**Background**

University labs and small automation firms fit robot arms with two-jaw grippers, then find that they can't pick up tools, bottles and bags made for people. They want a five-finger robotic hand that they can order from a catalogue, bolt to their arm and drive from its controller. This brief covers the right hand, at 1,000 a year.

**Goals**

- Each finger closes by itself. The thumb closes and also moves across the palm to oppose the fingers.
- Push 10 N at the pad of each finger and 15 N at the thumb's.
- Carry a 5 kg bucket on the four hooked fingers.
- Close from open to fist within 1 s, unloaded.
- Keep its grip when the power fails.
- Bring a fingertip back to within 0.5 mm.
- Report position and grip force for every driven movement.

**Constraints**

- Mass up to 600 g. Height up to 240 mm above the arm's face; palm up to 90 mm wide without the thumb. Everything but the arm's supply and controller sits inside.
- The arm offers a 38 mm spigot, 8 mm high, held by four radial M3 screws 4 mm from its face.
- Supply is 24 V and 48 W at most. Power and RS485 come through one five-pin GX12 plug.
- Duty: about one second of full push in ten, then holding for as long as needed.
- Dry indoor use.
- Works cost up to €1,500.
- The maker has machining, grinding, sheet-metal, printing, electronics and assembly departments. Regular suppliers cast, forge, mould plastics and rubber, extrude, sinter, wind springs, heat-treat and plate.

## Design

**What a fingertip asks of its drive**

The height limit leaves room for a longest finger of 81 mm from knuckle to tip. Its pad lies 9 mm short of the end, so 10 N there put 0.72 N m on the knuckle and 0.40 N m on the middle joint. The bucket is milder: 12.3 N a finger, at most 32 mm from the knuckle, is 0.39 N m. The thumb's 15 N act up to 96 mm from its base, or 1.4 N m.

**Six drives for twelve joints**

Four fingers that close and a thumb that closes and swings need six drives. A motor in each joint loses at once: an 8 mm gear motor is rated at 0.06 N m, a twelfth of what the knuckle needs.

Tendons are lighter, but a 1 mm steel rope with 0.45 mm² of metal stretches 180 × 70 / (0.45 × 100,000) = 0.28 mm. On a pulley of 6 mm radius that is over 3 mm at the fingertip, and ropes need retensioning.

I choose short screw actuators and pinned links. A crossed link from the knuckle bracket bends each middle joint with its knuckle. Driving those joints separately would need four more actuators, against the cost and mass limits. The price is that a finger follows one fixed curve and can't wrap itself round an odd shape.

**Fitting the actuators into a hand**

An in-line actuator, 10.8 by 13.2 mm in section, suits the palm. Four lie side by side behind a finger pitch of 19.3 mm, and the palm comes out 81.4 mm wide.

In line, the retracted unit measures 67.7 mm from pin to pin. The thumb's first segment has only 56 mm between joints, so there the motor lies beside the screw, joined by three equal gears. That takes 47.5 mm. One such unit rides in the thumb; the other lies across the heel of the palm and swings it.

**Screw, nut and motor**

The finger rod pushes a 7.3 mm crank through a 12 mm link. With the finger straight its lever is 6.0 mm and the middle joint turns 0.875 times as fast as the knuckle. The rod needs (718 + 0.875 × 398) / 6.0 = 178 N.

The motor gives 2.3 mN m an ampere. Through 31:1 at 80 % that is 57 mN m, which a 0.55 mm lead at 33 % turns into about 215 N. I rate the drive at 210 N for 1 A. At 50,000 rpm the same train runs at 15 mm/s, so the 10 mm stroke takes 0.67 s. A coarser lead would be faster but needs more current and holds less surely.

The screw's lead angle is about 4.5°, against a friction angle near 8.8° at a coefficient of 0.15. Even at 0.10, low for greased bronze, that angle is 5.9°. It locks itself, and no brake is needed.

The screw is hardened 420, the rod with its nut phosphor bronze. A collar between two thrust bearings, 590 N static each, hands the push through a bronze spacer to a shoulder in the motor case. The motor's shaft slides in a slot and carries torque only. At full stroke 4.1 mm of thread are engaged, and 210 N press on it with about 15 MPa. That makes nut wear the first thing to run on a bench.

Each actuator carries a 500 N load cell at its tail and a resistive strip beside its nut. These report force and position without sensors in the joints.

**The thumb's two movements**

The thumb is worst when fully open, where the rod's lever is 12.3 mm. Counting the coupled joints, the tip force acts on about 142 mm: 15 × 142 / 12.3 = 173 N. The gears cost 17 %, so the 200 N at which I rate this drive take 1.15 A.

The swing has 200 N × 6.2 mm = 1.24 N m on its shortest lever. A sideways 10 N at 82 mm from the axis takes 0.82 N m.

**Joints without slack**

All joints but the swing turn on 2.98 mm ground pins in greased 3 mm reamed bores; most link ends turn on hardened 2 mm pins. The clearances would add up at the fingertip, so a spring beside each crossed link pulls the finger open and keeps the play on the side that a grip loads. Two springs do this for the thumb's bend. The swing has none and relies on close fits.

The crossed link's lever on the middle joint shrinks from 4.7 mm to 3.4 mm as the finger closes, so it takes up to 398 / 3.4 = 117 N in compression. In 1.5 mm 304 sheet, 2.8 mm wide and 31.7 mm long, it would yield at about 2.8 × 1.5 × 205 = 860 N, before it reached Euler's buckling load of 1,490 N.

**A skeleton under the skin**

Shells strong enough to carry 200 N rods would be thick and would creep. A milled 6061 frame ties the actuators' tails to the knuckle brackets instead. The brackets, joint cores, thumb mount and swing bracket are 7075, which is nearly twice as strong: a finger core's cheeks are only 1.4 mm thick.

Below the frame stands an extruded post, clamped to the base ring by three M3 × 40 screws. With 10 N on all four fingertips, some 156 mm above it, the joint between post and frame sees about 6.3 N m. Over the 4.3 mm from the screws to the frame's edge that is some 1,460 N, under 500 N a screw, a sixth of an M3's proof load in class 8.8. The ring has a 38 mm bore, +0.02 mm, 9 mm deep.

**Making a thousand a year**

The cost limit steers the actuators, since there are six in every hand. All share one gear motor, bearing set and push rod. Their main cases are sawn from two extrusions, which leaves less to machine.

Housing shells and outer finger segments are moulded in PC-ABS. The palm parts close to its widest line, so both halves leave open-and-shut moulds with about 1° of draft. The wrist shell needs a core from each end. The thumb's middle segment carries pivots directly, so it is glass-filled nylon with reamed holes.

Flat links are laser-cut and their eyes reamed. Grip surfaces are pressed NBR, bonded on. Motors, bearings, sensors, extension springs, the socket and the fixing screws are bought.

**Wires that move**

Each actuator has its own servo board, so only four wires leave it: 12 V, ground and two serial lines. Finger leads are taped to their cases. The two thumb leads cross to moving parts and are clamped on the frame, with a loop near the swing axis for the bend lead. All plug into a main board between frame and palm shell, its sockets facing the back. Five wires join it to the GX12 socket in the wrist.

**Assembly and repair**

Actuators are soldered in the open, then their cases slide over. Thumb mount, swing actuator and main board go on the frame, followed by palm shell, wrist and thumb. The four finished fingers go on from behind, and the back cover closes with four screws.

A finger comes off after the cover, two M2 screws, one shoulder screw and its plug. The main board and swing actuator sit deeper: thumb, wrist and palm shell come off first. Outer segments and rubber are bonded, so a worn tip means work with adhesive.

**Check against the brief**

- Separate movements: met, with one drive for each finger and two for the thumb.
- Finger force, 10 N: met by calculation. The rod needs 178 N before pin friction, of 210 N rated and 260 N peak. The peak leaves 82 N for that friction and for the opening spring, which takes a few newtons.
- Thumb force, 15 N: not shown yet. The rod needs 173 N before pin friction and the pull of the opening springs, of 200 N rated and 220 N peak. Both have to be worked out before release, and the thumb tested.
- Bucket: met. A finger's share puts about 70 N in its rod; all 5 kg on one finger would put 285 N there, below the load cell's 500 N.
- Closing time: met, 0.67 s unloaded, of 1 s. At rated force the rod slows to 6 mm/s.
- Holding without power: met by the thread angles, 4.5° against 5.9° or more; vibration is to be tested.
- Return within 0.5 mm: to be tested on the fingers and the thumb's bend, missed by the unsprung thumb swing. The pins at its rod's two ends and the screw's bearings have at least 0.02 mm of play each, which makes up to 0.06 × 82 / 6.2 = 0.8 mm at the pad of the open thumb. I won't release the hand until a spring between thumb mount and swing bracket holds that play to one side, which takes some of the swing's force. Its torque has to outweigh the thumb through all 75° and still leave the swing its 0.82 N m, and its ends need a place clear of the bend lead. Both are still to be worked out, and the model lacks this spring.
- Position and force reports: sensors fitted on all six drives; accuracy to be tested.
- Mass: met, 540 g of 600 g. Height: met, 217.8 mm of 240 mm. Palm width: met, 81.4 mm of 90 mm.
- Plug and 24 V: met, 2 A through pins good for 3 A. Arm mount: open. The bore surely takes a spigot of up to 38.00 mm, and the buyer has still to give the spigot's tolerance.
- 48 W: not met yet. Five drives at rated force and full voltage would draw 12 V × 5.15 A = 62 W, so the main board must have the servo boards lower the motors' voltage until they take no more than 40 W together, which leaves 8 W for its converter and the electronics. This control isn't in the model yet. Those five then get 40 / 5.15 = 7.8 V. The thumb's 1.15 A need 6.9 V in a cold 6 ohm winding, so the drives keep their force at first and only slow down. A winding 33 K warmer needs all 7.8 V, and if the swing pushes too, only 6.3 V are left. How the control shares the power has to be settled before release.
- Duty: to be tested. The ratings hold for one second in ten, and a thermistor on each motor guards against longer pushes.
- Dry indoor use: met; there are no seals, so it must stay dry.
- Cost: not costed; the parts have to be priced against the €1,500 before release. Coupled joints, shared actuator parts and extruded cases serve it.

There is no overload clutch: a blow on a finger goes straight into links and screw. At the longest finger's pad, 33 N already put 33 × 17.8 = 587 N on the screw's bearings, about their static rating. This stays open: the drive needs a part that yields first, which the model lacks.

design.py (build123d, millimetres) builds the pieces and their assembly, and ends with product, the parts list, where each made piece names the folder of its shop programs. Its other words: bodies: what moves as one, the first standing still; joins: how the copies of a body hold; joints: a tree, each at 0 in the pose drawn; loops: pins that close a linkage; couples: gears, screws, belts and cables; springs: their two ends; order: each copy with the way it comes from, and how far; show: about six seconds of the product at work; stands: false if it is held, hung or bolted down; mounted: what a wall, door or bench holds; part_of: the larger machine; carries: the load of its use; yearly: how many are made in a year; spec: the ratings, loads, sizes and flows of such a product; drives: what moves each axis; tools: tool points with their payload; harnesses: wires and cables with their ends, holds and runs, cut to length; tolerances: datums, sizes and fits that matter, by piece. Part 1 of 4:

FILE: design.py
"""Five-finger robotic hand, right: six linear servo actuators work twelve joints through pinned links."""
import math
from bisect import bisect
from functools import cache
from itertools import accumulate

from build123d import *


ADD, CUT, KEEP = Mode.ADD, Mode.SUBTRACT, Mode.INTERSECT

# ---- Pivots and pins
PIVOT_BORE, PIVOT_D, MOULDED_BORE, CORED_BORE, LEAD_IN = 3, 2.98, 3.1, 2.8, 0.3
PIN_D, PIN_RUN = 2, 2.02  # pins of the links, and the eyes that run on them
PRESS_D, PIN_HEAD_D, PIN_HEAD_H = 2.03, 3.2, 0.6  # the knurl of such a pin in a reamed 2 mm bore
FINGER_PIVOT, THUMB_PIVOT = 12, 18.4
PIVOT_THREAD, PIVOT_TAPPED, PIVOT_DRILLED = 1.6, 4.6, 5.4
HEAD_D, HEAD_H, HEAD_SEAT, HEAD_FLATS, POCKET_FLATS = 3.6, 0.7, 3.9, 3.5, 3.7
TUBE_D, TUBE_BORE, TUBE_L, LINK_BUSH_L = 4, 3.1, 6.05, 5.5  # the spacer on the thumb's stay, and the bush in its long link
LINK_T, LINK_SLOT, LINK_EYE = 1.5, 1.7, 2.1
TAP_DRILL = {1.6: 1.25, 2: 1.6, 3: 2.5}
PITCH = {1.6: 0.35, 2: 0.4, 3: 0.5}

# ---- Actuators: z along the rod from the case's rear face, y toward the servo board
STROKE, BEND_STROKE, ROD_D, ROD_BORE, ROD_LENGTH = 10, 9.5, 4.96, 5, 19
# 2.3 mN m an ampere through 31:1 at 80 % turn the screw with 57 mN m. A worn thread (hard steel in greased bronze, friction 0.15, 33 %)
# makes 216 N of that, or 180 N behind the thumb's spur gears (83 %). With 0.03 A of idle current the rated force takes 1 A (thumb 1.15),
# the peak 1.25 A. Both are short-time ratings, for one second in ten; the screw then holds without current.
INLINE_FORCE, TWIN_FORCE, ROD_SPEED = (210, 260), (200, 220), 15  # rated and peak; the free speed, which falls to 6 mm/s at the rated force
NUT_D, NUT_FLATS, NUT_LENGTH, NUT_THREAD, NUT_GAP, NUT_WAY = 6.2, 5.3, 4.4, 7.5, 0.2, 6.26
ROD_HOLE, END_SPIGOT_D, END_SPIGOT, ROD_PIN_D, ROD_PIN_L, ROD_PIN_BACK = 2.8, 2.78, 4.2, 1.2, 4.5, 2
BEARING_BORE, BEARING_D, BEARING_W, BEARING_WASHER, BEARING_SEAT = 3, 8, 3.5, 1.1, 8.02  # F3-8M thrust ball bearing, 590 N static
SPACER_D, SPACER_T, SPACER_SEAT = 8.8, 1.6, 8.82  # the bronze ring behind the bearings
SCREW_D, SCREW_LEAD, SCREW_ROOT, SCREW_FLANKS = 2.5, 0.55, 1.85, 30  # trapezoidal, Tr 2.5 x 0.55; its 4.5 degree lead locks itself
JOURNAL_D, COLLAR_D, COLLAR_T, RELIEF_D, RELIEF = 2.97, 5, 0.8, 1.8, 1
SHIM_T, END_PLAY = 0.3, 0.02  # seat and bearings are measured, and the shim that leaves this play is chosen from 0.1 to 0.5
COLLAR_Z = SPACER_T + BEARING_W
SHIM_Z = COLLAR_Z + COLLAR_T + BEARING_W
JOURNAL_END, SEAT_DEPTH, NUT_HOME = SHIM_Z - BEARING_WASHER, SHIM_Z + SHIM_T + END_PLAY, SHIM_Z + SHIM_T + NUT_GAP
SCREW_LENGTH = NUT_HOME + STROKE + NUT_LENGTH
MOTOR_D, MOTOR_SEAT, MOTOR_RAW, MOTOR_LENGTH, MOTOR_SHAFT, MOTOR_TAB = 8, 8.05, 7.7, 25, 2.2, 2.2
SHAFT_FLATS, SCREW_SLOT, SCREW_SOCKET, STUB_FLATS = 1.1, 1.15, 2.3, 2.2  # two flats carry the torque at each coupling
CASE_HALF, CASE_TOP, CASE_R, CAP_T, CAP_SPIGOT, GUIDE_SPIGOT_D = 5.4, 7.8, 2, 2, 0.8, 7
NOSE_HALF, NOSE_Y, NOSE_R, NOSE_BLEND = 4.2, (-4.4, 6.4), 1.2, 3
NOSE_BUSH_D, NOSE_BUSH_L, NOSE_BUSH_WAY = 6, 4.6, 6.1  # in front of its flange; it slides in the knuckle bracket
MOTOR_Z, BEARING_Z, NOSE_START, CASE_LENGTH = 28.4, 28.5, 40, 56
CASE_JOINT, NOSE_END = BEARING_Z + SPACER_T / 2, BEARING_Z + SCREW_LENGTH + NUT_GAP + CAP_SPIGOT
CHAMBER_HALF, CHAMBER_Y, CHAMBER_R, THROAT_HALF = 2.7, (-3.2, 5.6), 1.6, 3.1
WAY_STOCK = 0.25  # on each wall of the nut's way in the twin case's extrusion, for the broach
SERVO_W, SERVO_L, SERVO_T, SERVO_Y, SERVO_ROOM, SERVO_COPPER = 7, 23, 0.8, 4.4, 3.7, 2.6
STRIP_W, STRIP_T, STRIP_L, STRIP_LAP, WIPER_TIP = 3, 0.4, 24, 1.6, -0.7  # the wipers run from 5.8 to 22.9 along the strip
STRIP_PLAY, FUNNEL_Y, FUNNEL_D, FUNNEL_ANGLE = 0.2, 4.5, 4.8, 60  # of the strip in its slot, and the cone that leads it in
WIPER_HALF, WIPER_T, WIPER_PRESS, WIPER_WAY = 0.7, 0.1, 0.2, 1.1
CARRIER_HALF, CARRIER_H, CARRIER_Z, PEG_D, PEG_L = 0.9, 1.2, (0.4, 4), 1, 0.8  # insulates the wiper from the nut
BEAD_D, BEAD_L, BEAD_X, BEAD_ALONG, BEAD_LEADS, BEAD_PITCH, BEAD_HOLE = 0.8, 3.2, 2.4, 12.15, 2.1, 0.8, 0.3  # the motor's thermistor, on the servo board
OUTLET_D, OUTLET_ALONG, OUTLET_L, OUTLET_FLOOR, GROMMET_WALL = 2.5, 4.2, 6.6, 3.6, 0.35
RIB_W, RIB_DEPTH, RIB_PITCH, RIB_COUNT, RIB_START = 0.8, 0.3, 2, 6, 16
CAP_SCREW_D, CAP_SCREW_L, GEAR_SCREW_L, CAP_PILOT, CAP_CLEAR, CAP_PILOT_DEPTH, CAP_NOTCH = 1, 5, 10, 0.85, 1.1, 4.4, 0.8
TIE_D, TIE_L, TIE_PILOT, TIE_PILOT_DEPTH, TIE_WAY = 1.2, 32, 1.05, 3.4, 1.35
REAR_SCREWS = [(s * 3.75, y) for y in (-3.75, 3.75) for s in (-1, 1)]
NOSE_SCREWS = [(s * 3.1, y) for y in (-3.3, 5.3) for s in (-1, 1)]
CELL_D, CELL_Z, CELL_BOSS, CELL_FLATS, CELL_KEY, CELL_SCREW_L, CELL_SINK = 8, (-3.4, -0.8), 6, 4, 0.6, 5, 3.8
TAIL_W, TAIL_T, TAIL_LAP, TAIL_WAY, TAIL_SLIT = 2.6, 0.15, 1.4, 1, 4.1  # the load cell's flex tail
EYE_BACK, EYE_R, EYE_W = 7, 2.6, 3
SHOULDER_D, SHOULDER_L, SHOULDER_STUD = 2.98, 8, 2.5  # the fitted screw in a finger actuator's eye
GEAR_MODULE, GEAR_TEETH, GEAR_W, GEAR_BACKLASH, GEAR_ROOM, IDLER_BORE = 0.3, 20, 2, 0.03, 3.45, 3  # hardened for 950 MPa on the flanks
GEAR_PITCH = GEAR_MODULE * GEAR_TEETH
TWIN_MOTOR = 2 * GEAR_PITCH
TWIN_TOP, GEAR_FLOOR, TWIN_START, TWIN_END = TWIN_MOTOR + CASE_HALF, 3, 5.4, 32
TWIN_JOINT, BUSH_Z = TWIN_START + SPACER_T / 2, TWIN_START + SCREW_LENGTH + NUT_GAP
BUSH_D, BUSH_NECK, BUSH_L = 7, 6.2, TWIN_END + CAP_T - BUSH_Z
TWIN_SCREWS = [(s * 3.9, y) for y in (-3.9, TWIN_MOTOR + 3.9) for s in (-1, 1)]
CAP_BEVEL, CAP_BEVEL_ANGLE = 0.6, 30  # on the twin cap's motor end: it clears the covers of the open thumb
CAP_BEVEL_DEPTH = CAP_BEVEL / math.tan(math.radians(CAP_BEVEL_ANGLE))
FORK_D, FORK_PIN, FORK_LENGTH, FORK_FLOOR = 4.8, 3.3, 5.6, 0.9  # slimmer than the rod, so that it draws back into the nose bush
ROD_EYE_PIN, ROD_EYE_END, ROD_EYE_W, ROD_EYE_FLAT = 6.2, 9, 2.4, 5.7

# ---- Fingers: origin on the knuckle, z along the finger, y toward the palm; points are (y, z)
FINGER_PITCH = 19.3
FINGERS = {"index": (-1.5, 136, -3, "medium"), "middle": (-0.5, 137, -1, "long"),
           "ring": (0.5, 137, 2, "medium"), "little": (1.5, 136, 5, "short")}  # place, knuckle height, fan, length
KNUCKLE_RANGE, MIDDLE_JOINT = 85, (2.5, 32)
CRANK, CRANK_START, DRIVE_LINK, ROD_Y = 7.3, 32, 12, -6.8
BASE_PIN, TIP_CRANK = (4.8, -3), (-4, -3.9)  # ends of the crossed link
FINGER_LEVER = 5.5  # the rod's shortest lever; 10 N on the longest fingertip take 150 to 180 N in the rod
EAR_HALF, CORE_SLOT, CORE_HALF, LUG_R = 2.5, 2.6, 4, 2.6
CORE_WEB = [(-3.2, 3.8, 0.6), (-1, 3.8, 0.6), (0.7, 5.6, 0.6), (-0.3, 14, 0.6), (-1.7, 14, 0.6)]  # between link and spring
FOOT_HALF, FOOT_Y, FOOT_Z, GUIDE_T, BRACKET_SLOT, EAR_ROOT = 7.6, (-3.9, -1.2), (-20.1, -7.6), 2, 2.15, -9.4
FOOT_SCREWS, FOOT_DOWELS, DOWEL_BORE, DOWEL_OUT = [(-5.2, -14.4), (5.2, -14.4)], [(0, -18), (0, -14.4)], 2, 2  # H7 for m6 dowels
TANG_ROOT, TANG_END, TANG_BACK, TANG_SLOPE = 3, 15, -6, 0.27
# Wire, outside, the two legs from the coils to the pins, offset to the side. The long leg keeps the coils clear of the crossed link
FINGER_SPRING = (0.4, 2.8, 3.2, 12, 1.05)
# Rows of a skin: z, half width, back, front, fullness behind and in front, y of the widest line
FIRST_ROWS = [(-8, 7.3, -9.6, 6.4, 3.2, 3.4, 1), (0, 7.5, -10.6, 7.2, 2.8, 3.4, 1), (10, 7.3, -10.2, 7.7, 2.4, 3.4, 1),
              (20, 7, -9.1, 7.7, 2.4, 3.4, 1), (29, 6.8, -8, 7.6, 2.6, 3.6, 1), (37, 6.7, -7.2, 7.5, 2.6, 3.6, 1)]
FIRST_SIDE = [(-13, -5.6, 0), (3, -6.5, 5), (6.6, 0, 6), (4.9, 6.7, 0.5), (10, 6.7, 0), (10, 26.2, 0), (4.6, 26.2, 0.8),
              (6.3, 32, 3.4), (5, 35.5, 3), (0, 35.5, 3), (-1.8, 30.6, 2), (-13, 32.4, 0)]
SLEEVE_SIDE = [(-13, -1, 0), (-8, 0.2, 6), (-1, 4.8, 10), (5, 7.6, 5), (11, 7.8, 0), (11, 24.9, 0), (4, 25.1, 5),
               (-3, 29.3, 6), (-13, 31.2, 0)]
SLEEVE_WINDOW = [(-14, 3, 0), (-7.4, 5.6, 6), (-3.2, 11, 5), (-5.2, 25.4, 2.5), (-14, 29, 0)]
SLEEVE_SUNK, SLEEVE_PROUD, SLEEVE_RIBS = 0.55, 0.2, (11.5, 15, 18.5)
CHANNEL = [(-9, 4.38, -8.95, 6.25, 0.5), (26.2, 4.06, -5.45, 5.18, 2)]  # z, half width, back, front, radius behind
ROOT_NOTCH = (2.8, -4)  # half width and top of the notch in the cover's back
# Outer segments: origin on the middle joint; the long one's rows, shortened above OUTER_FIXED for the others
OUTER_LENGTHS, OUTER_FIXED = {"long": 48.8, "medium": 45, "short": 37}, 6
OUTER_ROWS = [(-2, 6.4, -10, 4.4, 2.6, 3, -1), (6, 6.4, -8.7, 5.2, 2.5, 3, -0.5), (13, 6.1, -7.1, 5.6, 2.5, 2.8, 0),
              (22, 5.7, -5, 5.6, 2.5, 2.6, 0.8), (30, 5.5, -3, 7.4, 2.5, 2.4, 2.4), (38, 5.3, -0.7, 9.2, 2.5, 2.4, 4.2),
              (44, 4.9, 1.2, 9.5, 2.5, 2.4, 5.3)]
STUB_ROWS = [(-3, 5.4, -9, 3.6, 2.6, 3, -1), (6, 5.4, -7.7, 4.2, 2.5, 3, -0.5), (13, 5.1, -6.1, 4.4, 2.5, 3, 0),
             (22, 4.7, -4, 4.5, 2.5, 2.8, 0.6), (30, 4.1, -1.4, 5.4, 2.5, 2.5, 2), (36, 3.3, 1.6, 6, 2.5, 2.5, 3.8),
             (40, 2.8, 2.8, 6.4, 2.5, 2.5, 4.6)]
STUB_END, NAIL_LINE, HOLLOW_END, HEEL_R = 42.5, 29.4, 28, 2.8
TIP_RIBS = (9.5, 13, 16.5, 33, 36.5, 40)
GRIP_RIB, GRIP_RIB_HIGH, GRIP_RIB_INSET = 0.8, 0.4, 0.5

# ---- Thumb: origin under the swing axis, y toward the palm, x across the thumb; points are (y, z)
SWING_AXIS, SWING_REST, SWING_RANGE = (-20.5, 19.5), 15, 75
THUMB_BASE, THUMB_FIRST, THUMB_LEAN, BEND_RANGE = (-14, 66), 56, 29, (-19.5, 15.5)
BEND_TAIL, BEND_LINK_PIN = (-22, 65.5), (-5.8, 69.7)  # on the swing bracket
CHEEK_PIN, THUMB_END_JOINT = (-6.2, -3.2), (-5, 22.3)  # from the middle joint
END_CRANK = (-4.5, -4.8)  # from the end joint
HUB_Z, HUB_H, SWING_CRANK, SWING_CRANK_ANGLE, SWING_TAIL_Y = 58.5, 6, 8.2, 45, 9.8
BEND_LEVER, SWING_LEVER = 12.3, 6.2  # the rods' shortest levers
THUMB_SPRING = (0.5, 3.6, 2.8, 5, -1.55)  # as the finger's
SPRING_WIRE, SPRING_R, SPRING_TURNS, SPRING_PITCH, SPRING_WOUND = 0.9, 2.15, 9, 0.93, 60  # on the middle pivot
ANCHOR, ANCHOR_D, ANCHOR_TOP = (-10.4, 0.3), 1.6, 1.9  # the bar in the middle segment on which both springs pull
ANCHOR_EARS = [(-3, -2), (-1.1, -0.1), (0.9, 1.9), (2.95, 3.9)]  # carry it; the hook lies between the first two, the leg between the last
EYE_STOP_X, EYE_STOP_Y = (ROD_EYE_W / 2 + 0.1, ROD_EYE_W / 2 + 1.3), CHEEK_PIN[0] - PIVOT_BORE / 2 - 0.2
SHAFT_BORE, SHAFT_D, SHAFT_NECK = 4, 3.98, (3.4, 2.2)
SHAFT_HEAD, SHAFT_RECESS = (6, 1), 2.8
SWING_BUSH_D, SWING_FLANGE_D, SWING_FLANGE_T, KEEPER_T, CRANK_TIP, CRANK_TIP_D = 6, 7.5, 0.5, 0.5, 0.8, 1.6
LUG_T, LUG_GAP, MOUNT_X, MOUNT_R, MOUNT_WEB, MOUNT_FOOT, TOE_Y = 4, 8.1, (-21, -12.5), 5.3, 7.8, (-28.5, -1.8), 5
# The feet of mount and tail block are long in the way of the swing actuator's thrust: at 400 N no screw takes more than 230 N
ARM_Z, MOUNT_TAPPED, MOUNT_DRILLED = (48.2, 52.8), 5, 6.6  # both have an arm below the actuator
MOUNT_SCREWS, RIB_SCREW = [(-16.6, 52.45), (-4.3, 50.5)], (-16.6, 59.2)  # through the frame's rail, and through a rib
BLOCK_SCREWS, BLOCK_ARM_X = [(31, 58.5), (27.4, 52.9), (16.4, 50.5)], (14, 24.6)  # the arm's knee clears the gear cover
BLOCK_HALF, BLOCK_H, BLOCK_FLOOR, TONGUE_HALF, TONGUE_Y = 2.5, 8, 6.9, 1.6, 1.6
BRACKET_HALF, PLATE_IN, PLATE_T, LONG_LINK_T, THUMB_HALF, THUMB_WALL = 5.4, 6.9, 1, 1.2, 9.2, 1.3
# The first segment: origin on the base pivot, z toward the middle joint
STAY, PLATE_SCREWS, COVER_STAYS = (5.4, 49.6), [(7.2, 9), (-6.6, 0.2)], [(-12.8, -0.4), (-16.6, 46.5)]
STANDOFF_FLATS, STANDOFF_L = 3, 12  # between the covers
THUMB_OUTLINE = [(-10.6, -0.6, 4.6), (3.5, 2, 7), (5.4, 14, 8), (4.5, 44.2, 8.4), (3, 58, 4.6), (-11.6, 60, 4.6), (-11, 47, 8.2)]
THUMB_EDGE, CHEEK_R = 3.4, 15.2
SADDLE_SIDE = [(20, 11, 0), (9, 11, 1), (6.4, 3, 1.5), (2.6, 3, 2), (-0.6, 36, 6), (7, 43.4, 4), (20, 43.4, 0)]  # the front cover's rubber pad
SADDLE_SUNK, SADDLE_PROUD, SADDLE_RIBS = 0.4, 0.5, (17.5, 21, 24.5, 28, 31.5, 35)
MIDDLE_ROWS = [(-16, 10, -16, 9, 6, 6, -3), (-4, 10, -15.4, 8.6, 5, 5.4, -3), (4, 9.8, -15.2, 8, 4, 3.8, -3.5),
               (11, 9, -15, 6.6, 3.4, 2.8, -4.5), (19, 7.9, -14.8, 3.8, 3.6, 3, -5.5), (28, 7.4, -14.4, 1.6, 3.6, 3, -6)]
MIDDLE_SIDE = [(-17, -3, 0), (-10, -11.6, 9), (-5.4, -14.4, 4), (1.8, -8.6, 4), (1.2, -5.2, 0.6), (5, -2, 5), (4.4, 7.4, 1.2),
               (11, 9.8, 0), (8, 22, 0), (0, 20, 1.5), (-2.4, 25.6, 2.6), (-7.4, 25.6, 2.6), (-10, 22.6, 2), (-17, 21.6, 0)]
CHEEK_STEP = [(-18, -4.6, 0), (-7, -9.4, 14), (5, -4.8, 0), (5, -20, 0), (-18, -20, 0)]  # below this line the cheeks lie flush with the covers
BAND_SIDE = [(-18, 10, 0), (-11.5, 6, 3), (-5.5, 7.4, 5), (1, 4.8, 3), (4, 8.4, 2), (12, 11.2, 0), (9, 21, 0), (0.5, 18.8, 3),
             (-4, 17, 4), (-9, 20, 3), (-18, 19.2, 0)]
THUMB_TIP_ROWS = [(-1, 7.4, -9.6, 6.4, 3, 3, -1.5), (4, 7.4, -8.6, 6.8, 3, 3, -1), (10, 7.3, -6.6, 8, 2.8, 2.8, 0.6),
                  (16, 7, -4.2, 9, 2.8, 2.6, 2.2), (20, 6.4, -2.6, 8.6, 2.8, 2.6, 2.8)]
THUMB_TIP_END, THUMB_CORE_HALF, THUMB_TIP_RIBS, BAND_RIBS = 25, 4, (11, 14.5, 18), (12, 14.5, 17)
TIP_SCREW, TIP_TAPPED, TIP_DRILLED = (4.6, 4.2), -0.2, -1  # (y, z) under its head, and the y to which the core is tapped and drilled

# ---- Palm and wrist, in the product's frame
RING_D, RING_H, SPIGOT_D, SPIGOT_TOP, DECK_D, DECK_TOP = 51, 7.5, 48.4, 10, 34.4, 16
MOUNT_BORE, MOUNT_OVER, MOUNT_DEPTH = 38, 0.02, 9  # size, tolerance and depth; takes the arm's 38 mm spigot with four radial M3
RADIAL_Z, RADIAL_D, RADIAL_SEAT, RADIAL_SEAT_DEPTH = 4, 3.5, 6, 2.5
POST_HALF, POST_Y, POST_KEY, POST_SCREWS, POST_SEAT = 15.6, (-6.8, 4.8), 1, (-12, -0.5, 12), 12
# Rows as above, then the depth of the valleys between the knuckles
PALM_ROWS = [(5, 26.2, -26.2, 26.2, 2, 2, 0, 0), (11, 27, -26.7, 26.9, 2, 2, 0, 0), (19, 27.1, -25.4, 26.6, 2, 2, 0.2, 0),
             (27, 26.6, -22.4, 23.6, 2.1, 2, 0.8, 0), (34, 25.8, -19, 19.8, 2.3, 2, 1.6, 0),
             (40, 26.3, -16.6, 18.8, 2.7, 2.1, 2.6, 0), (44, 29.2, -15.8, 19.4, 3.2, 2.5, 3.4, 0),
             (48, 32.7, -15.7, 20.2, 3.7, 3, 3.8, 0), (54, 36.4, -15.7, 20.6, 4.2, 3.6, 3.8, 0),
             (63, 38.2, -15.7, 20.6, 4.5, 3.8, 3.8, 0), (76, 39.2, -15.7, 19.6, 4.6, 4, 3.8, 0),
             (94, 40, -15.6, 12.4, 4.7, 4.8, 3.8, 0), (110, 40.6, -15.3, 11.2, 4.6, 5.4, 3.8, 0),
             (122, 40.7, -14.9, 11, 4.6, 5.4, 3.8, 0.7), (129, 40.2, -14.4, 11, 5, 5.4, 3.8, 1.6), (135, 39, -13.4, 11, 5.6, 5.4, 3.8, 2.2)]
WRIST_ROWS = [(3, 24.6, -24.6, 24.6, 2, 2, 0), (12, 24.45, -24.4, 24.45, 2, 2, 0), (19, 24.3, -22.9, 24, 2, 2, 0.4),
              (27, 24.05, -20.1, 21.2, 2.1, 2.05, 1), (35, 23.7, -16.1, 17.5, 2.2, 2.1, 1.7), (40, 23.5, -13.6, 16.6, 2.5, 2.1, 2)]
SHELL_WALL, SEAM_Y, SEAM_GAP, LEDGE_Z, LEDGE_Y, LEDGE_NOTCH, FIN_TOP, SCALLOP_TOP, SCALLOP_DIP = 1.6, 3.5, 0.1, 127.4, 6, 9.1, 132, 133, 1.6
WRIST_FOOT, SEAM_Z, PALM_DRAFT = RING_H + SEAM_GAP, 49.6, 0.02  # the wrist shell reaches from its glue line to the foot of the upright seam
NECK_Z, WEB_T, WEB_PLAY, LEAD_NOTCH = 40, 1.2, 0.15, (3.5, -12.6)  # the web that keys the wrist shell on the post
SOCKET_Z, SOCKET_Y, SOCKET_HOLE, SOCKET_PANEL, SOCKET_DISH = 24, -20.5, 12.2, 2.4, ((24, 17), (38, 25))
COVER_SCREWS = [(-38.2, 117), (38.2, 117), (-36, 71.5), (36, 76.3)]
COVER_HOLE, COVER_SEAT_Y, BOSS_D = 2.6, 2.3, 4.6
COVER_CORED, SHELL_CORED = (3.4, 3.4, 3.4, 8.5), (5.1, 5.1, 5.1, 8)  # the tall bosses are cored down to the wall
SHELL_SCREWS = [(-34.6, 110), (-34.6, 97), (33.6, 112.4), (33.6, 87)]
SHELL_SEATS, SHELL_SEAT_D, SHELL_RIM_D = SHELL_SCREWS[::3], 4.5, 5.7  # two rimmed seats on the frame locate the palm shell
SCOOP = [(7.6, -15, 42.4, 85, 8), (25, -11, 41.2, 104, 17)]  # y, inner edge, bottom, top, corner radius
THUMB_OPENING = (-29.5, -10.4, 47.8, 75.4)
PAD_T, PAD_GROOVE, PAD_GROOVE_W, PAD_GROOVES = 1.3, 0.5, 0.9, 9
PAD_OUTLINE = [(38, 126, 2), (-38, 126, 2), (-37.4, 95, 2), (-13, 94, 17), (-4, 72, 30), (-1, 51.5, 9), (31, 51.5, 9), (35.6, 64, 20)]
FRAME_Y, SEAT_Y, RAIL_Z, FRAME_TOP, RIB_Y = (1.3, 3.3), 2.8, (47, 56), 125, -3
RIB_END, NOSE_BED_Y, BED_GAP, BED_R = 114.6, -0.1, 0.3, 1.6  # the ribs that carry the actuators' thrust
CLAMP_SIZE, CLAMP_GROOVE, CLAMP_REACH = (5.6, 2.4, 4), 1.6, 2.3
CLAMPS = {"bend": (-17.6, 87), "swing": (16.65, 93)}  # where the fanned actuators leave them room
BOARD_Y, BOARD_T = 4, 1
BOARD_OUTLINE = [(-10, 82, 1), (29.5, 82, 1), (29.5, 96.5, 1), (37.4, 96.5, 1), (37.4, 108.6, 1), (29.5, 108.6, 1), (29.5, 122, 1),
                 (-30.5, 122, 1), (-30.5, 93, 1), (-10, 93, 1)]
BOARD_SCREWS = [(-27, 97), (-27, 112.6), (25.8, 86), (25.8, 112.6)]
INLET_NETS = ["+24V", "GND", "RS485_A", "RS485_B", "GND"]
SOCKETS = {"index": (-18.2, 113.6), "bend": (-18, 103), "middle": (-0.3, 115.2), "inlet": (-0.4, 102.8),
           "ring": (17.9, 113.6), "swing": (17.3, 103), "little": (33.8, 102.6)}  # on the main board's back


# ---- Places worked out from the sizes
def plus(a, b):
    return (a[0] + b[0], a[1] + b[1])


def turned(p, degrees):
    c, s = math.cos(math.radians(degrees)), math.sin(math.radians(degrees))
    return (p[0] * c - p[1] * s, p[0] * s + p[1] * c)


CRANK_PIN = turned((-CRANK, 0), CRANK_START)
FORK_AT = (ROD_Y, CRANK_PIN[1] - math.sqrt(DRIVE_LINK ** 2 - (CRANK_PIN[0] - ROD_Y) ** 2))
ROD_END = BEARING_Z + NUT_HOME + ROD_LENGTH
ACTUATOR_Z = FORK_AT[1] - FORK_PIN - ROD_END
TIP_PIN = plus(MIDDLE_JOINT, TIP_CRANK)
THUMB_MIDDLE = plus(THUMB_BASE, turned((0, THUMB_FIRST), THUMB_LEAN))
THUMB_PUSH, THUMB_END, THUMB_ANCHOR = (plus(THUMB_MIDDLE, p) for p in (CHEEK_PIN, THUMB_END_JOINT, ANCHOR))
THUMB_STAY, THUMB_END_PIN = plus(THUMB_BASE, turned(STAY, THUMB_LEAN)), plus(THUMB_END, END_CRANK)
TWIN_CLOSED = EYE_BACK + TWIN_START + NUT_HOME + ROD_LENGTH + ROD_EYE_PIN
SWING_PIN = turned((SWING_CRANK, 0), SWING_CRANK_ANGLE)
SWING_PUSH = plus(SWING_AXIS, turned(SWING_PIN, -90 - SWING_REST))
SWING_TAIL = (SWING_PUSH[0] + math.sqrt(TWIN_CLOSED ** 2 - (SWING_PUSH[1] - SWING_TAIL_Y) ** 2), SWING_TAIL_Y)
TONGUE_GROOVE = (HUB_Z - BLOCK_H, HUB_Z + BLOCK_H / 2 + 0.1)
RAIL_Y = ROD_Y + EYE_W / 2
SHOULDER_FLOOR = RAIL_Y - EYE_W + SHOULDER_L
POST_MID = sum(POST_Y) / 2
FINGER_AT = {name: Pos(k * FINGER_PITCH, 0, z) * Rot(0, fan, 0) for name, (k, z, fan, _) in FINGERS.items()}
THUMB_AT = Pos(*SWING_AXIS, 0) * Rot(0, 0, -90 - SWING_REST)


def on_palm(name, x, z):
    """The product's (x, z) of a point in a finger's frame."""
    p = (FINGER_AT[name] * Pos(x, 0, z)).position
    return (p.X, p.Z)


TAIL_SCREWS = [on_palm(name, 0, ACTUATOR_Z - EYE_BACK) for name in FINGERS]
CLAMP_SCREWS = [(x - CLAMP_REACH / 2, z) for x, z in CLAMPS.values()]
BRACKET_SCREWS, BRACKET_DOWELS = ([on_palm(name, *p) for name in FINGERS for p in places] for places in (FOOT_SCREWS, FOOT_DOWELS))


# ---- Sketches
def belt(circles):
    """The face inside a belt laid anticlockwise round circles (u, v, r); r < 0 is a hollow, r = 0 a corner."""
    runs = []
    for (u0, v0, r0), (u1, v1, r1) in zip(circles, circles[1:] + circles[:1]):
        way = math.atan2(v1 - v0, u1 - u0) - math.asin((r1 - r0) / math.hypot(u1 - u0, v1 - v0))
        out = Vector(math.sin(way), -math.cos(way))
        runs.append((Vector(u0, v0) + out * r0, Vector(u1, v1) + out * r1, Vector(math.cos(way), math.sin(way))))
    edges = []
    for (a, b, way), (c, _, _) in zip(runs, runs[1:] + runs[:1]):
        edges.append(Edge.make_line(a, b))
        if (c - b).length > 1e-6:
            edges.append(Edge.make_tangent_arc(b, way, c))
    return Face(Wire(edges))


def outline(corners):
    """A polygon (u, v, r) with each corner rounded to its r, or to what its sides leave room for."""
    if sum(a[0] * b[1] - a[1] * b[0] for a, b in zip(corners, corners[1:] + corners[:1])) < 0:
        corners = corners[::-1]
    circles = []
    for before, (u, v, r), after in zip(corners[-1:] + corners[:-1], corners, corners[1:] + corners[:1]):
        a, b = Vector(u - before[0], v - before[1]), Vector(after[0] - u, after[1] - v)
        half = math.tan(math.atan2(a.cross(b).Z, a.dot(b)) / 2)
        back = min(r * abs(half), a.length * (0.49 if before[2] else 0.98), b.length * (0.49 if after[2] else 0.98))
        a = a.normalized()
        circles.append((u - a.X * back - a.Y * back / half, v - a.Y * back + a.X * back / half, back / half))
    return belt(circles)


def box(u0, u1, v0, v1, r=0):
    return outline([(u0, v0, r), (u1, v0, r), (u1, v1, r), (u0, v1, r)])


def disc(at, d):
    return Pos(*at) * Face(Wire.make_circle(d / 2))


def hexagon(at, flats):
    return Face(Wire.make_polygon([plus(at, turned((flats / math.sqrt(3), 0), 60 * k)) for k in range(6)]))


def flatted(d, flats):
    """A circle with two flats across Y."""
    return disc((0, 0), d).intersect(box(-d, d, -flats / 2, flats / 2)).faces()[0]


def across(axis, at):
    """The sketch plane across an axis; its (u, v) are (y, z), (x, z) or (x, y)."""
    return {"X": Plane.YZ.offset(at), "Y": Plane.XZ.offset(-at), "Z": Plane.XY.offset(at)}[axis]


WAY = {"X": Vector(1, 0, 0), "Y": Vector(0, 1, 0), "Z": Vector(0, 0, 1)}


# ---- Features
def prism(sketch, axis, start, end):
    return Solid.extrude(across(axis, start) * sketch, WAY[axis] * (end - start))


def taper(axis, *sections):
    """A ruled solid through (place on the axis, sketch) pairs."""
    return Solid.make_loft([(across(axis, at) * sketch).outer_wire() for at, sketch in sections], ruled=True)


def cone(at, axis, start, end, d0, d1):
    plane = Plane(across(axis, start).from_local_coords(at), z_dir=WAY[axis] * (end - start))
    return Solid.make_cone(d0 / 2, d1 / 2, abs(end - start), plane)


def pad(sketch, axis, start, end, mode=ADD):
    """Extrudes a sketch along an axis, in the part that is being built."""
    extrude(across(axis, start) * sketch, amount=abs(end - start), dir=WAY[axis] * math.copysign(1, end - start), mode=mode)


def holes(places, d, axis, start, end, point=False):
    """Holes from start to end; point leaves the drill's cone beyond the end."""
    for at in places:
        pad(disc(at, d), axis, start, end, CUT)
        if point:
            add(cone(at, axis, end, end + math.copysign(0.3 * d, end - start), d, 0), mode=CUT)


def bores(places, d, axis, mouth, end, lead_in=LEAD_IN):
    """Holes with a chamfer at the mouth."""
    holes(places, d, axis, mouth, end)
    add([cone(at, axis, mouth, mouth + math.copysign(lead_in, end - mouth), d + 2 * lead_in, d) for at in places], mode=CUT)


def spin(profile):
    """Revolves corners (r, z) about Z, in the part that is being built."""
    revolve(Plane.XZ * Face(Wire.make_polygon(profile)), Axis.Z)


def head_seats(places, floor, bore=MOULDED_BORE):
    """A pivot hole with a hexagonal pocket on each side: one holds the pivot's head from turning, the other takes its screw."""
    holes(places, bore, "X", -12, 12)
    add([taper("X", (s * floor, hexagon(at, POCKET_FLATS)), (s * (floor + 3), hexagon(at, POCKET_FLATS + 0.15))) for at in places for s in (-1, 1)], mode=CUT)


# ---- Skins
def section(row, count):
    """A smooth closed outline across Z."""
    z, half, back, front, n_back, n_front, mid, *valley = row
    fine = []
    for k in range(721):
        c, s = math.cos(math.radians(k / 2 - 55)), math.sin(math.radians(k / 2 - 55))
        deep, n = (front - mid, n_front) if s > 0 else (mid - back, n_back)
        reach = (abs(c) ** n + abs(s) ** n) ** (-1 / n)
        x, y = half * reach * c, mid + deep * reach * s
        if valley:  # the palm: draft to both sides of the parting line
            x -= x / half * PALM_DRAFT * min(abs(y - mid), 7)
        if valley and s < 0 and abs(x) < 1.5 * FINGER_PITCH:
            y += valley[0] * math.cos(math.pi * x / FINGER_PITCH) ** 4
        fine.append((x, y))
    run = [0, *accumulate(math.dist(a, b) for a, b in zip(fine, fine[1:]))]
    points = []
    for k in range(count):
        i = bisect(run, run[-1] * k / count) - 1
        t = (run[-1] * k / count - run[i]) / (run[i + 1] - run[i])
        points.append(Vector(*(a + (b - a) * t for a, b in zip(fine[i], fine[i + 1])), z))
    return Wire([Edge.make_spline(points, periodic=True, parameters=list(range(count + 1)))])


def even(rows, count):
    """Rows at even steps, on curves that pass through the given ones without overshoot."""
    steps = [math.hypot(b[0] - a[0], max(abs(v - u) for u, v in zip(a[1:4], b[1:4]))) for a, b in zip(rows, rows[1:])]
    rates = [[(v - u) / h for u, v in zip(a, b)] for a, b, h in zip(rows, rows[1:], steps)]
    slopes = [rates[0], *([2 * p * q / (p + q) if p * q > 0 else 0 for p, q in zip(a, b)] for a, b in zip(rates, rates[1:])), rates[-1]]
    out = []
    for i in range(count):
        s, k = i * sum(steps) / (count - 1), 0
        while k < len(steps) - 1 and s > steps[k]:
            s, k = s - steps[k], k + 1
        t, h = s / steps[k], steps[k]
        out.append([(1 + 2 * t) * (1 - t) ** 2 * a + t * (1 - t) ** 2 * h * p + t * t * (3 - 2 * t) * b + t * t * (t - 1) * h * q
                    for a, b, p, q in zip(rows[k], rows[k + 1], slopes[k], slopes[k + 1])])
    return out


def grown(rows, by):
    """The rows of the surface that lies `by` outside the given one."""
    out = []
    for a, row, b in zip(rows[:1] + rows[:-1], rows, rows[1:] + rows[-1:]):
        more = [by * math.hypot(1, (b[i] - a[i]) / (b[0] - a[0])) for i in (1, 2, 3)]
        out.append((row[0], row[1] + more[0], row[2] - more[1], row[3] + more[2], *row[4:]))
    return out


def domed(rows, top):
    """The rows, closed by a dome that ends at top."""
    z, half, back, front, n_back, n_front, mid = rows[-1]
    return rows + [(z + (top - z) * rise, half * f, mid + (back - mid) * f, mid + (front - mid) * f, n_back, n_front, mid)
                   for rise, f in ((0.4, 0.91), (0.7, 0.73), (0.9, 0.48), (1, 0.16))]


def skin(rows, sections=12, points=24):
    return Solid.make_loft([section(row, points) for row in even(rows, sections)])


def grip_ribs(rows, heights):
    """Low ribs that follow the palm side of a rubber pad and run out in its flanks."""
    for z in heights:
        _, half, _, front, _, full, mid = min(even(rows, 200), key=lambda row: abs(row[0] - z))
        crest = section((0, half - GRIP_RIB_INSET, mid - 3, front + GRIP_RIB_HIGH, full, full, mid), 24)
        pad(Face(crest), "Z", z - GRIP_RIB / 2, z + GRIP_RIB / 2)


# ---- Wrist and palm
RING_PROFILE = [(RING_D / 2 - 0.4, 0), (RING_D / 2, 0.4), (RING_D / 2, RING_H), (SPIGOT_D / 2, RING_H), (SPIGOT_D / 2, SPIGOT_TOP),
                (DECK_D / 2, DECK_TOP - 2.6), (DECK_D / 2, DECK_TOP)]


def make_base_ring():
    bore, ring = MOUNT_BORE / 2, RING_D / 2
    with BuildPart() as part:
        spin([(0, MOUNT_DEPTH), (bore, MOUNT_DEPTH), (bore, 0.5), (bore + 0.5, 0), *RING_PROFILE, (0, DECK_TOP)])
        pad(box(-ring, ring, POST_Y[0] - 0.1, POST_Y[1] + 0.1), "Z", DECK_TOP - POST_KEY, DECK_TOP, CUT)  # keys the post
        places = [(x, POST_MID) for x in POST_SCREWS]
        holes(places, 3.4, "Z", MOUNT_DEPTH, DECK_TOP)
        holes(places, 6, "Z", MOUNT_DEPTH, POST_SEAT)
        for axis in "XY":
            holes([(0, RADIAL_Z)], RADIAL_D, axis, -ring, ring)
            for s in (-1, 1):
                holes([(0, RADIAL_Z)], RADIAL_SEAT, axis, s * ring, s * (ring - RADIAL_SEAT_DEPTH))
    return part.part


def post_section():
    foot, top = DECK_TOP - POST_KEY, RAIL_Z[0]
    return outline([(POST_Y[0], foot, 0.4), (POST_Y[1], foot, 0.4), (POST_Y[1], top + POST_KEY, 0.4), (FRAME_Y[1] + 0.15, top + POST_KEY, 0.4),
                    (FRAME_Y[1] + 0.15, top, 0), (RAIL_Y - 0.15, top, 0), (RAIL_Y - 0.15, top + POST_KEY, 0.4), (POST_Y[0], top + POST_KEY, 0.4)])


def make_wrist_post():
    with BuildPart() as part:
        pad(post_section(), "X", -POST_HALF, POST_HALF)
        holes([(x, POST_MID) for x in POST_SCREWS], 3.6, "Z", 0, RAIL_Z[1])
    return part.part


def bed(name, left, right, low, high):
    """A pocket of the frame round a finger's actuator; low and high count from the case's rear face."""
    return outline([(*on_palm(name, x, ACTUATOR_Z + z), BED_R) for x, z in ((left, low), (right, low), (right, high), (left, high))])


def make_palm_frame():
    """A slab with a bed for each actuator. What stands between and beside the beds ties the tail rail to the knuckles."""
    back, front = FRAME_Y
    edge = outline([(-POST_HALF, RAIL_Z[0], 1), (POST_HALF, RAIL_Z[0], 1), (27, 50, 3), (33.6, 55.5, 2), (34.6, 68, 2), (33.1, 72.5, 4),
                    (33.1, 80, 4), (37, 84, 2), (37.6, 113, 2), (34.6, 115, 2.2), (34.6, 120, 2.2), (36, 121.5, 1), (36, FRAME_TOP - 1, 1),
                    (0, FRAME_TOP + 0.6, 0), (-36, FRAME_TOP - 0.6, 1), (-36, 121.5, 1), (-34.6, 120, 2.2), (-34.6, 114.4, 2.2),
                    (-37.6, 112, 2), (-37.4, 93, 2), (-33.2, 78, 6), (-32.8, 56, 3), (-27, 49.6, 3)])
    case, nose, way_out = CASE_HALF + BED_GAP, NOSE_HALF + BED_GAP, INLINE_BOARD[1] + OUTLET_ALONG
    with BuildPart() as part:
        pad(edge, "Y", RAIL_Y, front)
        pad(box(-40, 40, RIB_END, 130), "Y", RAIL_Y, FOOT_Y[1], CUT)  # seat of the knuckle brackets
        pad(box(-27, 25, RAIL_Z[1], 130, BED_R), "Y", RAIL_Y, RIB_Y, CUT)  # the leads lie on the inner ribs
        for name in FINGERS:
            pad(bed(name, -case, case, -4.4, NOSE_START - 0.5), "Y", RAIL_Y, back, CUT)
            pad(bed(name, -nose, nose, NOSE_START - 3.3, CASE_LENGTH + 1), "Y", RAIL_Y, NOSE_BED_Y, CUT)
            pad(bed(name, 0, case + 2.4, way_out - 4.4, way_out + 4.4), "Y", RAIL_Y, back, CUT)
        for (x, _), low in zip(CLAMPS.values(), (RIB_SCREW[1] + 2.8, 60)):  # two ribs give way to the thumb's leads
            pad(box(x - 6, x + 6, low, 80.6, BED_R), "Y", RAIL_Y, back, CUT)
        for at in BOARD_SCREWS:
            pad(disc(at, 4.6), "Y", front, BOARD_Y)
        for at in SHELL_SCREWS:  # the palm shell's bosses bear on these
            pad(disc(at, SHELL_SEAT_D), "Y", front, SEAM_Y)
        for at in SHELL_SEATS:
            pad(disc(at, SHELL_RIM_D), "Y", front, BOARD_Y)
        holes(SHELL_SEATS, SHELL_SEAT_D, "Y", SEAM_Y, BOARD_Y)
        for x, half, low, high in ((-18.1, 3.2, 98.4, 118.2), (-0.4, 3.8, 94.6, 119.8), (17.6, 3.2, 98.4, 118.2), (33.4, 2.8, 98, 107.2)):
            pad(box(x - half, x + half, low, high, BED_R), "Y", RAIL_Y, BOARD_Y, CUT)  # windows for the board's sockets
        pad(Pos(*SOCKETS["little"]) * box(-8, 0, -4.6, 4.6), "Y", RAIL_Y, NOSE_BED_Y, CUT)  # this window opens into the bed beside it
        pad(Pos(*SOCKETS["inlet"]) * box(-8, 8, -4.6, 14), "Y", RAIL_Y, NOSE_BED_Y, CUT)  # and the middle one into both
        pad(box(-21, -13.6, 71, 79.6, 2.2), "Y", RAIL_Y, front, CUT)  # ways for the thumb's two leads
        pad(box(8.6, 17.6, 61, 79.6, 2.2), "Y", RAIL_Y, front, CUT)
        pad(box(MOUNT_FOOT[0] - 0.03, MOUNT_FOOT[1] + 0.03, 40, HUB_Z + LUG_GAP / 2 + LUG_T + 2, BED_R), "Y", SEAT_Y, front, CUT)  # its flanks take the thrust
        pad(box(BLOCK_ARM_X[0] - 0.3, 40, 40, HUB_Z + BLOCK_H / 2 + 2, BED_R), "Y", SEAT_Y, front, CUT)
        pad(belt([(SWING_TAIL[0], z, TONGUE_HALF + 0.03) for z in TONGUE_GROOVE]), "Y", TONGUE_Y, front, CUT)
        holes(TAIL_SCREWS + BRACKET_SCREWS + BOARD_SCREWS, 2, "Y", RAIL_Y, BOARD_Y)
        bores(TAIL_SCREWS, PIVOT_BORE, "Y", RAIL_Y, SHOULDER_FLOOR)
        bores(BRACKET_DOWELS, DOWEL_BORE, "Y", FOOT_Y[1], front)
        holes(CLAMP_SCREWS, PIVOT_THREAD, "Y", RIB_Y, front)
        holes([*MOUNT_SCREWS, RIB_SCREW, *BLOCK_SCREWS], 2.2, "Y", RAIL_Y, front)
        holes(SHELL_SCREWS, 2.4, "Y", RAIL_Y, SEAM_Y)
        holes([(x, POST_MID) for x in POST_SCREWS], 3, "Z", RAIL_Z[0], RAIL_Z[0] + 6)
        holes([(x, POST_MID) for x in POST_SCREWS], TAP_DRILL[3], "Z", RAIL_Z[0], RAIL_Z[0] + 7, point=True)
    return part.part


def make_lead_clamp():
    """Squeezes a moving lead onto a rib of the frame."""
    wide, high, long = CLAMP_SIZE
    with BuildPart() as part:
        add(taper("Y", *[(y, box(less - wide / 2, wide / 2 - less, less - long / 2, long / 2 - less, 0.4)) for y, less in ((0, 0), (-high, 0.03))]))
        pad(box((CLAMP_REACH - CLAMP_GROOVE) / 2, (CLAMP_REACH + CLAMP_GROOVE) / 2, -long, long), "Y", -CLAMP_GROOVE, 0, CUT)
        holes([(-CLAMP_REACH / 2, 0)], 1.7, "Y", -high, 0)
    return part.part


@cache
def palm_skin(by=0.0):
    """The palm's outer body, or the one that lies `by` outside it."""
    return skin(grown(PALM_ROWS, by), 34, 64)


@cache
def palm_room(by=0.0):
    """The room inside the shells, from the neck upward."""
    rows = [(z, half, max(back, -13.85 - 0.02 * (z - NECK_Z)), *rest) for z, half, back, *rest in grown(PALM_ROWS, -SHELL_WALL) if z >= NECK_Z]
    return skin(grown(rows[:-1] + [(rows[-1][0] + 0.5, *rows[-1][1:])], by), 26, 64)


def wrist_room(by=0.0):
    """The room inside the wrist. It narrows upward from the ring's spigot, so that its core draws out."""
    return skin(grown(WRIST_ROWS, by), 16, 32)


def scoop(by=0.0):
    """The hollow in which the thumb swings."""
    return taper("Y", *[(y - by, outline([(-60, low - by, 1), (x + by, low - by, 2 + by), (x + by, high + by, r + by), (-60, high + by, 1)]))
                        for y, x, low, high, r in SCOOP])


def above_wrist(side, by=0.0):
    """All that lies above the wrist's seam, behind (-1) or in front of (1) the upright one."""
    y, z = SEAM_Y + 30 * side, SEAM_Z + by
    return prism(outline([(y, z + 30 * PALM_DRAFT, 0), (SEAM_Y, z, 0), (SEAM_Y, 150, 0), (y, 150, 0)]), "X", -60, 60)


def shell_sky():
    """What lies above the palm shell's ledge and its fins between the fingers."""
    fins = [p for k in (1, 0, -1) for p in ((k * FINGER_PITCH + 1.6, LEDGE_Z, 0), (k * FINGER_PITCH + 0.8, FIN_TOP, 0.6),
                                            (k * FINGER_PITCH - 0.8, FIN_TOP, 0.6), (k * FINGER_PITCH - 1.6, LEDGE_Z, 0))]
    sky = outline([(50, 150, 0), (50, FIN_TOP - 2, 0), (38.6, FIN_TOP - 1, 0.6), (37.4, LEDGE_Z, 0), *fins,
                   (-37.4, LEDGE_Z, 0), (-38.6, FIN_TOP - 1, 0.6), (-50, FIN_TOP - 2, 0), (-50, 150, 0)])
    return Solid.extrude(across("Y", 0) * sky, (0, 16, -0.5))


def cover_sky():
    """What lies above the back cover's scalloped edge."""
    crests = [(k * FINGER_PITCH / 2, SCALLOP_TOP + 0.9 if k % 2 else SCALLOP_TOP - SCALLOP_DIP - 0.2, 22 if k % 2 else 4) for k in range(-3, 4)]
    sky = outline([(-50, 150, 0), (-50, FIN_TOP - 1, 0), (-38, FIN_TOP - 2, 3), *crests, (38, FIN_TOP - 2, 3), (50, FIN_TOP - 1, 0), (50, 150, 0)])
    return Solid.extrude(across("Y", -20) * sky, (0, 25, -0.5))


def ledge(thickness=1.3):
    """The ledge in front of the knuckles and all above it, notched for each finger."""
    notches = [prism(box(max(x - 6.8, -32), min(x + 6.8, 32), 0, LEDGE_NOTCH, 1), "Z", 120, 150) for x, _ in (on_palm(name, 0, -9) for name in FINGERS)]
    side = [(LEDGE_Y, LEDGE_Z - thickness, 0), (20, LEDGE_Z - thickness - 0.4, 0), (20, 140, 0), (LEDGE_Y, 140, 0)]
    return prism(outline(side), "X", -50, 50).cut(*notches)


def thumb_opening():
    x0, x1, z0, z1 = THUMB_OPENING
    return taper("Y", (4, box(x0, x1, z0, z1, 1.5)), (24, box(x0 - 0.4, x1 + 0.4, z0 - 0.4, z1 + 0.4, 1.9)))

def shoulder_room(by=0.0):
    """The room above the wrist shell's web, and the web's opening for post and inlet lead. It widens upward, so that its core draws out."""
    (y0, x0, *_), (y1, x1, *_) = SCOOP
    half, (back, front), (notch, deep) = POST_HALF + WEB_PLAY, (POST_Y[0] - WEB_PLAY, POST_Y[1] + WEB_PLAY), LEAD_NOTCH
    with BuildPart() as room:
        add(palm_room(by))
        pad(box(-50, 50, -30, 30), "Z", NECK_Z + WEB_T, SEAM_Z + 2, KEEP)
        add(taper("Z", *[(z, outline([(-45, y0 - wall, 0), (x0 + 0.8 * wall, y0 - wall, wall), (x1 + wall, y1, 0), (-45, y1, 0)]))
                         for z, wall in ((NECK_Z, SHELL_WALL + 0.2 - by), (SEAM_Z + 3, SHELL_WALL - by))]), mode=CUT)
        for opening in (box(-half, half, back, front, 0.2), box(-notch, notch, deep, 0, 2)):
            pad(opening, "Z", NECK_Z, NECK_Z + WEB_T)
    return room.part


def socket_wall():
    """The wall behind the socket's dish. It follows the dish, has a flat for the nut, and runs out upward so that the wrist's core draws."""
    return taper("Y", *[(SOCKET_Y + SOCKET_PANEL - out, box(-wide / 2 - 0.6, wide / 2 + 0.6, SOCKET_Z - high / 2 - 1, 50, wide / 2))
                        for out, (wide, high) in zip((0, 8), SOCKET_DISH)])


def socket_dish(deeper=0.0):
    return taper("Y", *[(SOCKET_Y + deeper - out, Pos(0, SOCKET_Z) * Face(Wire.make_ellipse(wide / 2, high / 2))) for out, (wide, high) in zip((0, 8), SOCKET_DISH)])


def make_wrist_shell():
    with BuildPart() as part:
        add(palm_skin())
        add(prism(disc((0, 0), 70), "Z", 0, WRIST_FOOT + 2).cut(cone((0, 0), "Z", WRIST_FOOT, WRIST_FOOT + 2, RING_D + 0.6, RING_D + 4.6)), mode=CUT)  # chamfered foot
        for room in (above_wrist(-1), above_wrist(1), scoop(), wrist_room().cut(socket_wall()), shoulder_room(), thumb_opening(), socket_dish()):
            add(room, mode=CUT)
        holes([(0, SOCKET_Z)], SOCKET_HOLE, "Y", -30, -15)
    return part.part


def make_palm_shell():
    with BuildPart() as room:
        add(palm_room())
        add(scoop(SHELL_WALL), mode=CUT)
        add(ledge(), mode=CUT)
        add([cone(at, "Y", SEAM_Y - 1, 22, BOSS_D - 0.4, BOSS_D + 0.3) for at in COVER_SCREWS], mode=CUT)
        add([cone(at, "Y", FRAME_Y[1], 22, BOSS_D - 0.4, BOSS_D + 0.3) for at in SHELL_SCREWS], mode=CUT)
    with BuildPart() as part:
        add(palm_skin())
        add(above_wrist(1, SEAM_GAP), mode=KEEP)
        for cut in (scoop(), room.part, shell_sky(), thumb_opening()):
            add(cut, mode=CUT)
        add([cone(at, "Y", SEAM_Y, SEAM_Y + deep, 1.15, 1.15 - 0.03 * deep) for at, deep in zip(COVER_SCREWS, COVER_CORED)], mode=CUT)
        add([cone(at, "Y", FRAME_Y[1], FRAME_Y[1] + deep, 1.8, 1.8 - 0.024 * deep) for at, deep in zip(SHELL_SCREWS, SHELL_CORED)], mode=CUT)
    return part.part


def make_back_cover():
    with BuildPart() as room:
        add(palm_room())
        add([cone(at, "Y", SEAM_Y + 1, -20, BOSS_D, BOSS_D + 0.9) for at in COVER_SCREWS], mode=CUT)
    with BuildPart() as part:
        add(palm_skin())
        add(room.part, mode=CUT)
        add(above_wrist(-1, SEAM_GAP), mode=KEEP)
        add(cover_sky(), mode=CUT)
        add([cone(at, "Y", COVER_SEAT_Y, -20, COVER_HOLE - 0.2, COVER_HOLE + 0.3) for at in COVER_SCREWS], mode=CUT)
        holes(COVER_SCREWS, 1.5, "Y", COVER_SEAT_Y - 1, SEAM_Y + 1)
    return part.part


def pad_groove(k):
    """One of the grooves that fan out from the index side over the heel of the palm."""
    t = k / (PAD_GROOVES - 1)
    line = [(-32, 120.5 - 22 * t), (-14, 119.5 - 22.5 * t), (2, 117.5 - 33 * t), (18, 115.5 - 45 * t), (34, 115.5 - 46 * t)]
    low, high = ([Vector(x, z + s * PAD_GROOVE_W / 2) for x, z in line] for s in (-1, 1))
    return Face(Wire([Edge.make_spline(low), Edge.make_line(low[-1], high[-1]), Edge.make_spline(high[::-1]), Edge.make_line(high[0], low[0])]))


def make_palm_pad():
    with BuildPart() as grooves:
        add([prism(pad_groove(k), "Y", 5, 30) for k in range(PAD_GROOVES)])
        add(palm_skin(PAD_T - PAD_GROOVE), mode=CUT)
    with BuildPart() as part:
        pad(outline(PAD_OUTLINE), "Y", 4.5, 30)
        add(palm_skin(PAD_T), mode=KEEP)
        add(palm_skin(), mode=CUT)
        add(grooves.part, mode=CUT)
    return part.part


def make_main_board():
    with BuildPart() as part:
        pad(outline([(-x, z, r) for x, z, r in BOARD_OUTLINE]), "Z", 0, BOARD_T)
        holes([(-x, z) for x, z in BOARD_SCREWS], 2.2, "Z", 0, BOARD_T)
    return part.part


# ---- Actuators
def case_section(top, inset=0.0):
    return box(-CASE_HALF + inset, CASE_HALF - inset, -CASE_HALF + inset, top - inset, CASE_R - inset)


def nose_section():
    return box(-NOSE_HALF, NOSE_HALF, *NOSE_Y, NOSE_R)


def chamber():
    """The nut's four lands run in its bore and two flats between its walls. Above lie the wiper's way and a T-slot, whose roof backs the position strip."""
    half, roof = (STRIP_W + STRIP_PLAY) / 2, CHAMBER_Y[1]
    with BuildSketch() as sketch:
        add(Rot(0, 0, 90) * flatted(NUT_WAY, 2 * CHAMBER_HALF))
        add([box(-WIPER_WAY, WIPER_WAY, 0, roof), box(-half, half, roof - STRIP_T - STRIP_PLAY, roof)])
    return sketch.face()


def motor_case_section(bore=MOTOR_SEAT):
    """The board stands clear of all walls, and the tie screws lie in open channels."""
    with BuildSketch() as sketch:
        add(case_section(CASE_TOP))
        add([disc((0, 0), bore), box(-THROAT_HALF, THROAT_HALF, 0, 5), box(-SERVO_ROOM, SERVO_ROOM, 3.8, CASE_TOP - 1, 0.1)], mode=CUT)
        add([belt([(x / 2, y / 2, TIE_WAY / 2), (x, y, TIE_WAY / 2)]) for x, y in REAR_SCREWS], mode=CUT)
    return sketch.face()


def twin_way(stock=0.0):
    """The broached way whose walls keep a thumb actuator's nut from turning, with 0.1 of play."""
    return box(stock - CHAMBER_HALF, CHAMBER_HALF - stock, CHAMBER_Y[0] + stock, CHAMBER_Y[1] + CHAMBER_R, CHAMBER_R - stock)


def twin_case_section(bore=MOTOR_SEAT, stock=0.0):
    """The board lies on two ledges with its bare borders only."""
    with BuildSketch() as sketch:
        add(case_section(TWIN_TOP))
        add([twin_way(stock), box(-THROAT_HALF, THROAT_HALF, 4.2, TWIN_MOTOR, 0.3),
             box(-SERVO_ROOM, SERVO_ROOM, CHAMBER_Y[1], 8.2, 0.1), disc((0, TWIN_MOTOR), bore)], mode=CUT)
    return sketch.face()


def cooling_ribs(top):
    for k in range(RIB_COUNT):
        z = RIB_START + k * RIB_PITCH
        pad(Face(case_section(top, -1).outer_wire(), [case_section(top, RIB_DEPTH).outer_wire()]), "Z", z, z + RIB_W, CUT)


INLINE_BOARD = (SERVO_Y, MOTOR_Z - MOTOR_LENGTH)  # the servo board's underside and rear end
TWIN_BOARD = (CHAMBER_Y[1], TWIN_START + MOTOR_LENGTH - SERVO_L)


def outlet(board, inset=0.0, back=0.0):
    """The slot by which the four leads leave the servo board. In a case it runs out at the back, so that the case slides over a wired board."""
    y, z, half = board[0] + SERVO_T + 0.4, board[1] + OUTLET_ALONG, (OUTLET_L - OUTLET_D) / 2
    return belt([(y, end, OUTLET_D / 2 - inset) for end in (z - half - back, z + half)])


def cell_seat(inside):
    """A groove that clocks the load cell by its flats, and the countersink of the screw that draws it home."""
    pad(box(-9, 9, -CELL_FLATS / 2, CELL_FLATS / 2), "Z", 0, CELL_KEY, CUT)
    bores([(0, 0)], 2.2, "Z", inside, 0, (CELL_SINK - 2.2) / 2)


def bearing_seats(joint, z):
    """The pilot for the spacer, whose rear face lies at z, and in front of it the bore for both bearings, led in at 30 degrees."""
    bores([(0, 0)], SPACER_SEAT, "Z", joint, z + SPACER_T)
    holes([(0, 0)], BEARING_SEAT, "Z", joint, z + SEAT_DEPTH)
    add(cone((0, 0), "Z", z + SPACER_T, z + SPACER_T + LEAD_IN, BEARING_SEAT + 2 * LEAD_IN * math.tan(math.radians(30)), BEARING_SEAT), mode=CUT)


def make_motor_case():
    with BuildPart() as part:
        pad(motor_case_section(), "Z", CAP_T, CASE_JOINT)
        cooling_ribs(CASE_TOP)
        pad(outlet(INLINE_BOARD, back=OUTLET_L), "X", OUTLET_FLOOR, CASE_HALF, CUT)
        bores([(0, 0)], MOTOR_SEAT, "Z", CAP_T, CASE_JOINT)
        bores([(0, 0)], SPACER_SEAT, "Z", CASE_JOINT, BEARING_Z)  # its floor takes the grip's thrust
    return part.part
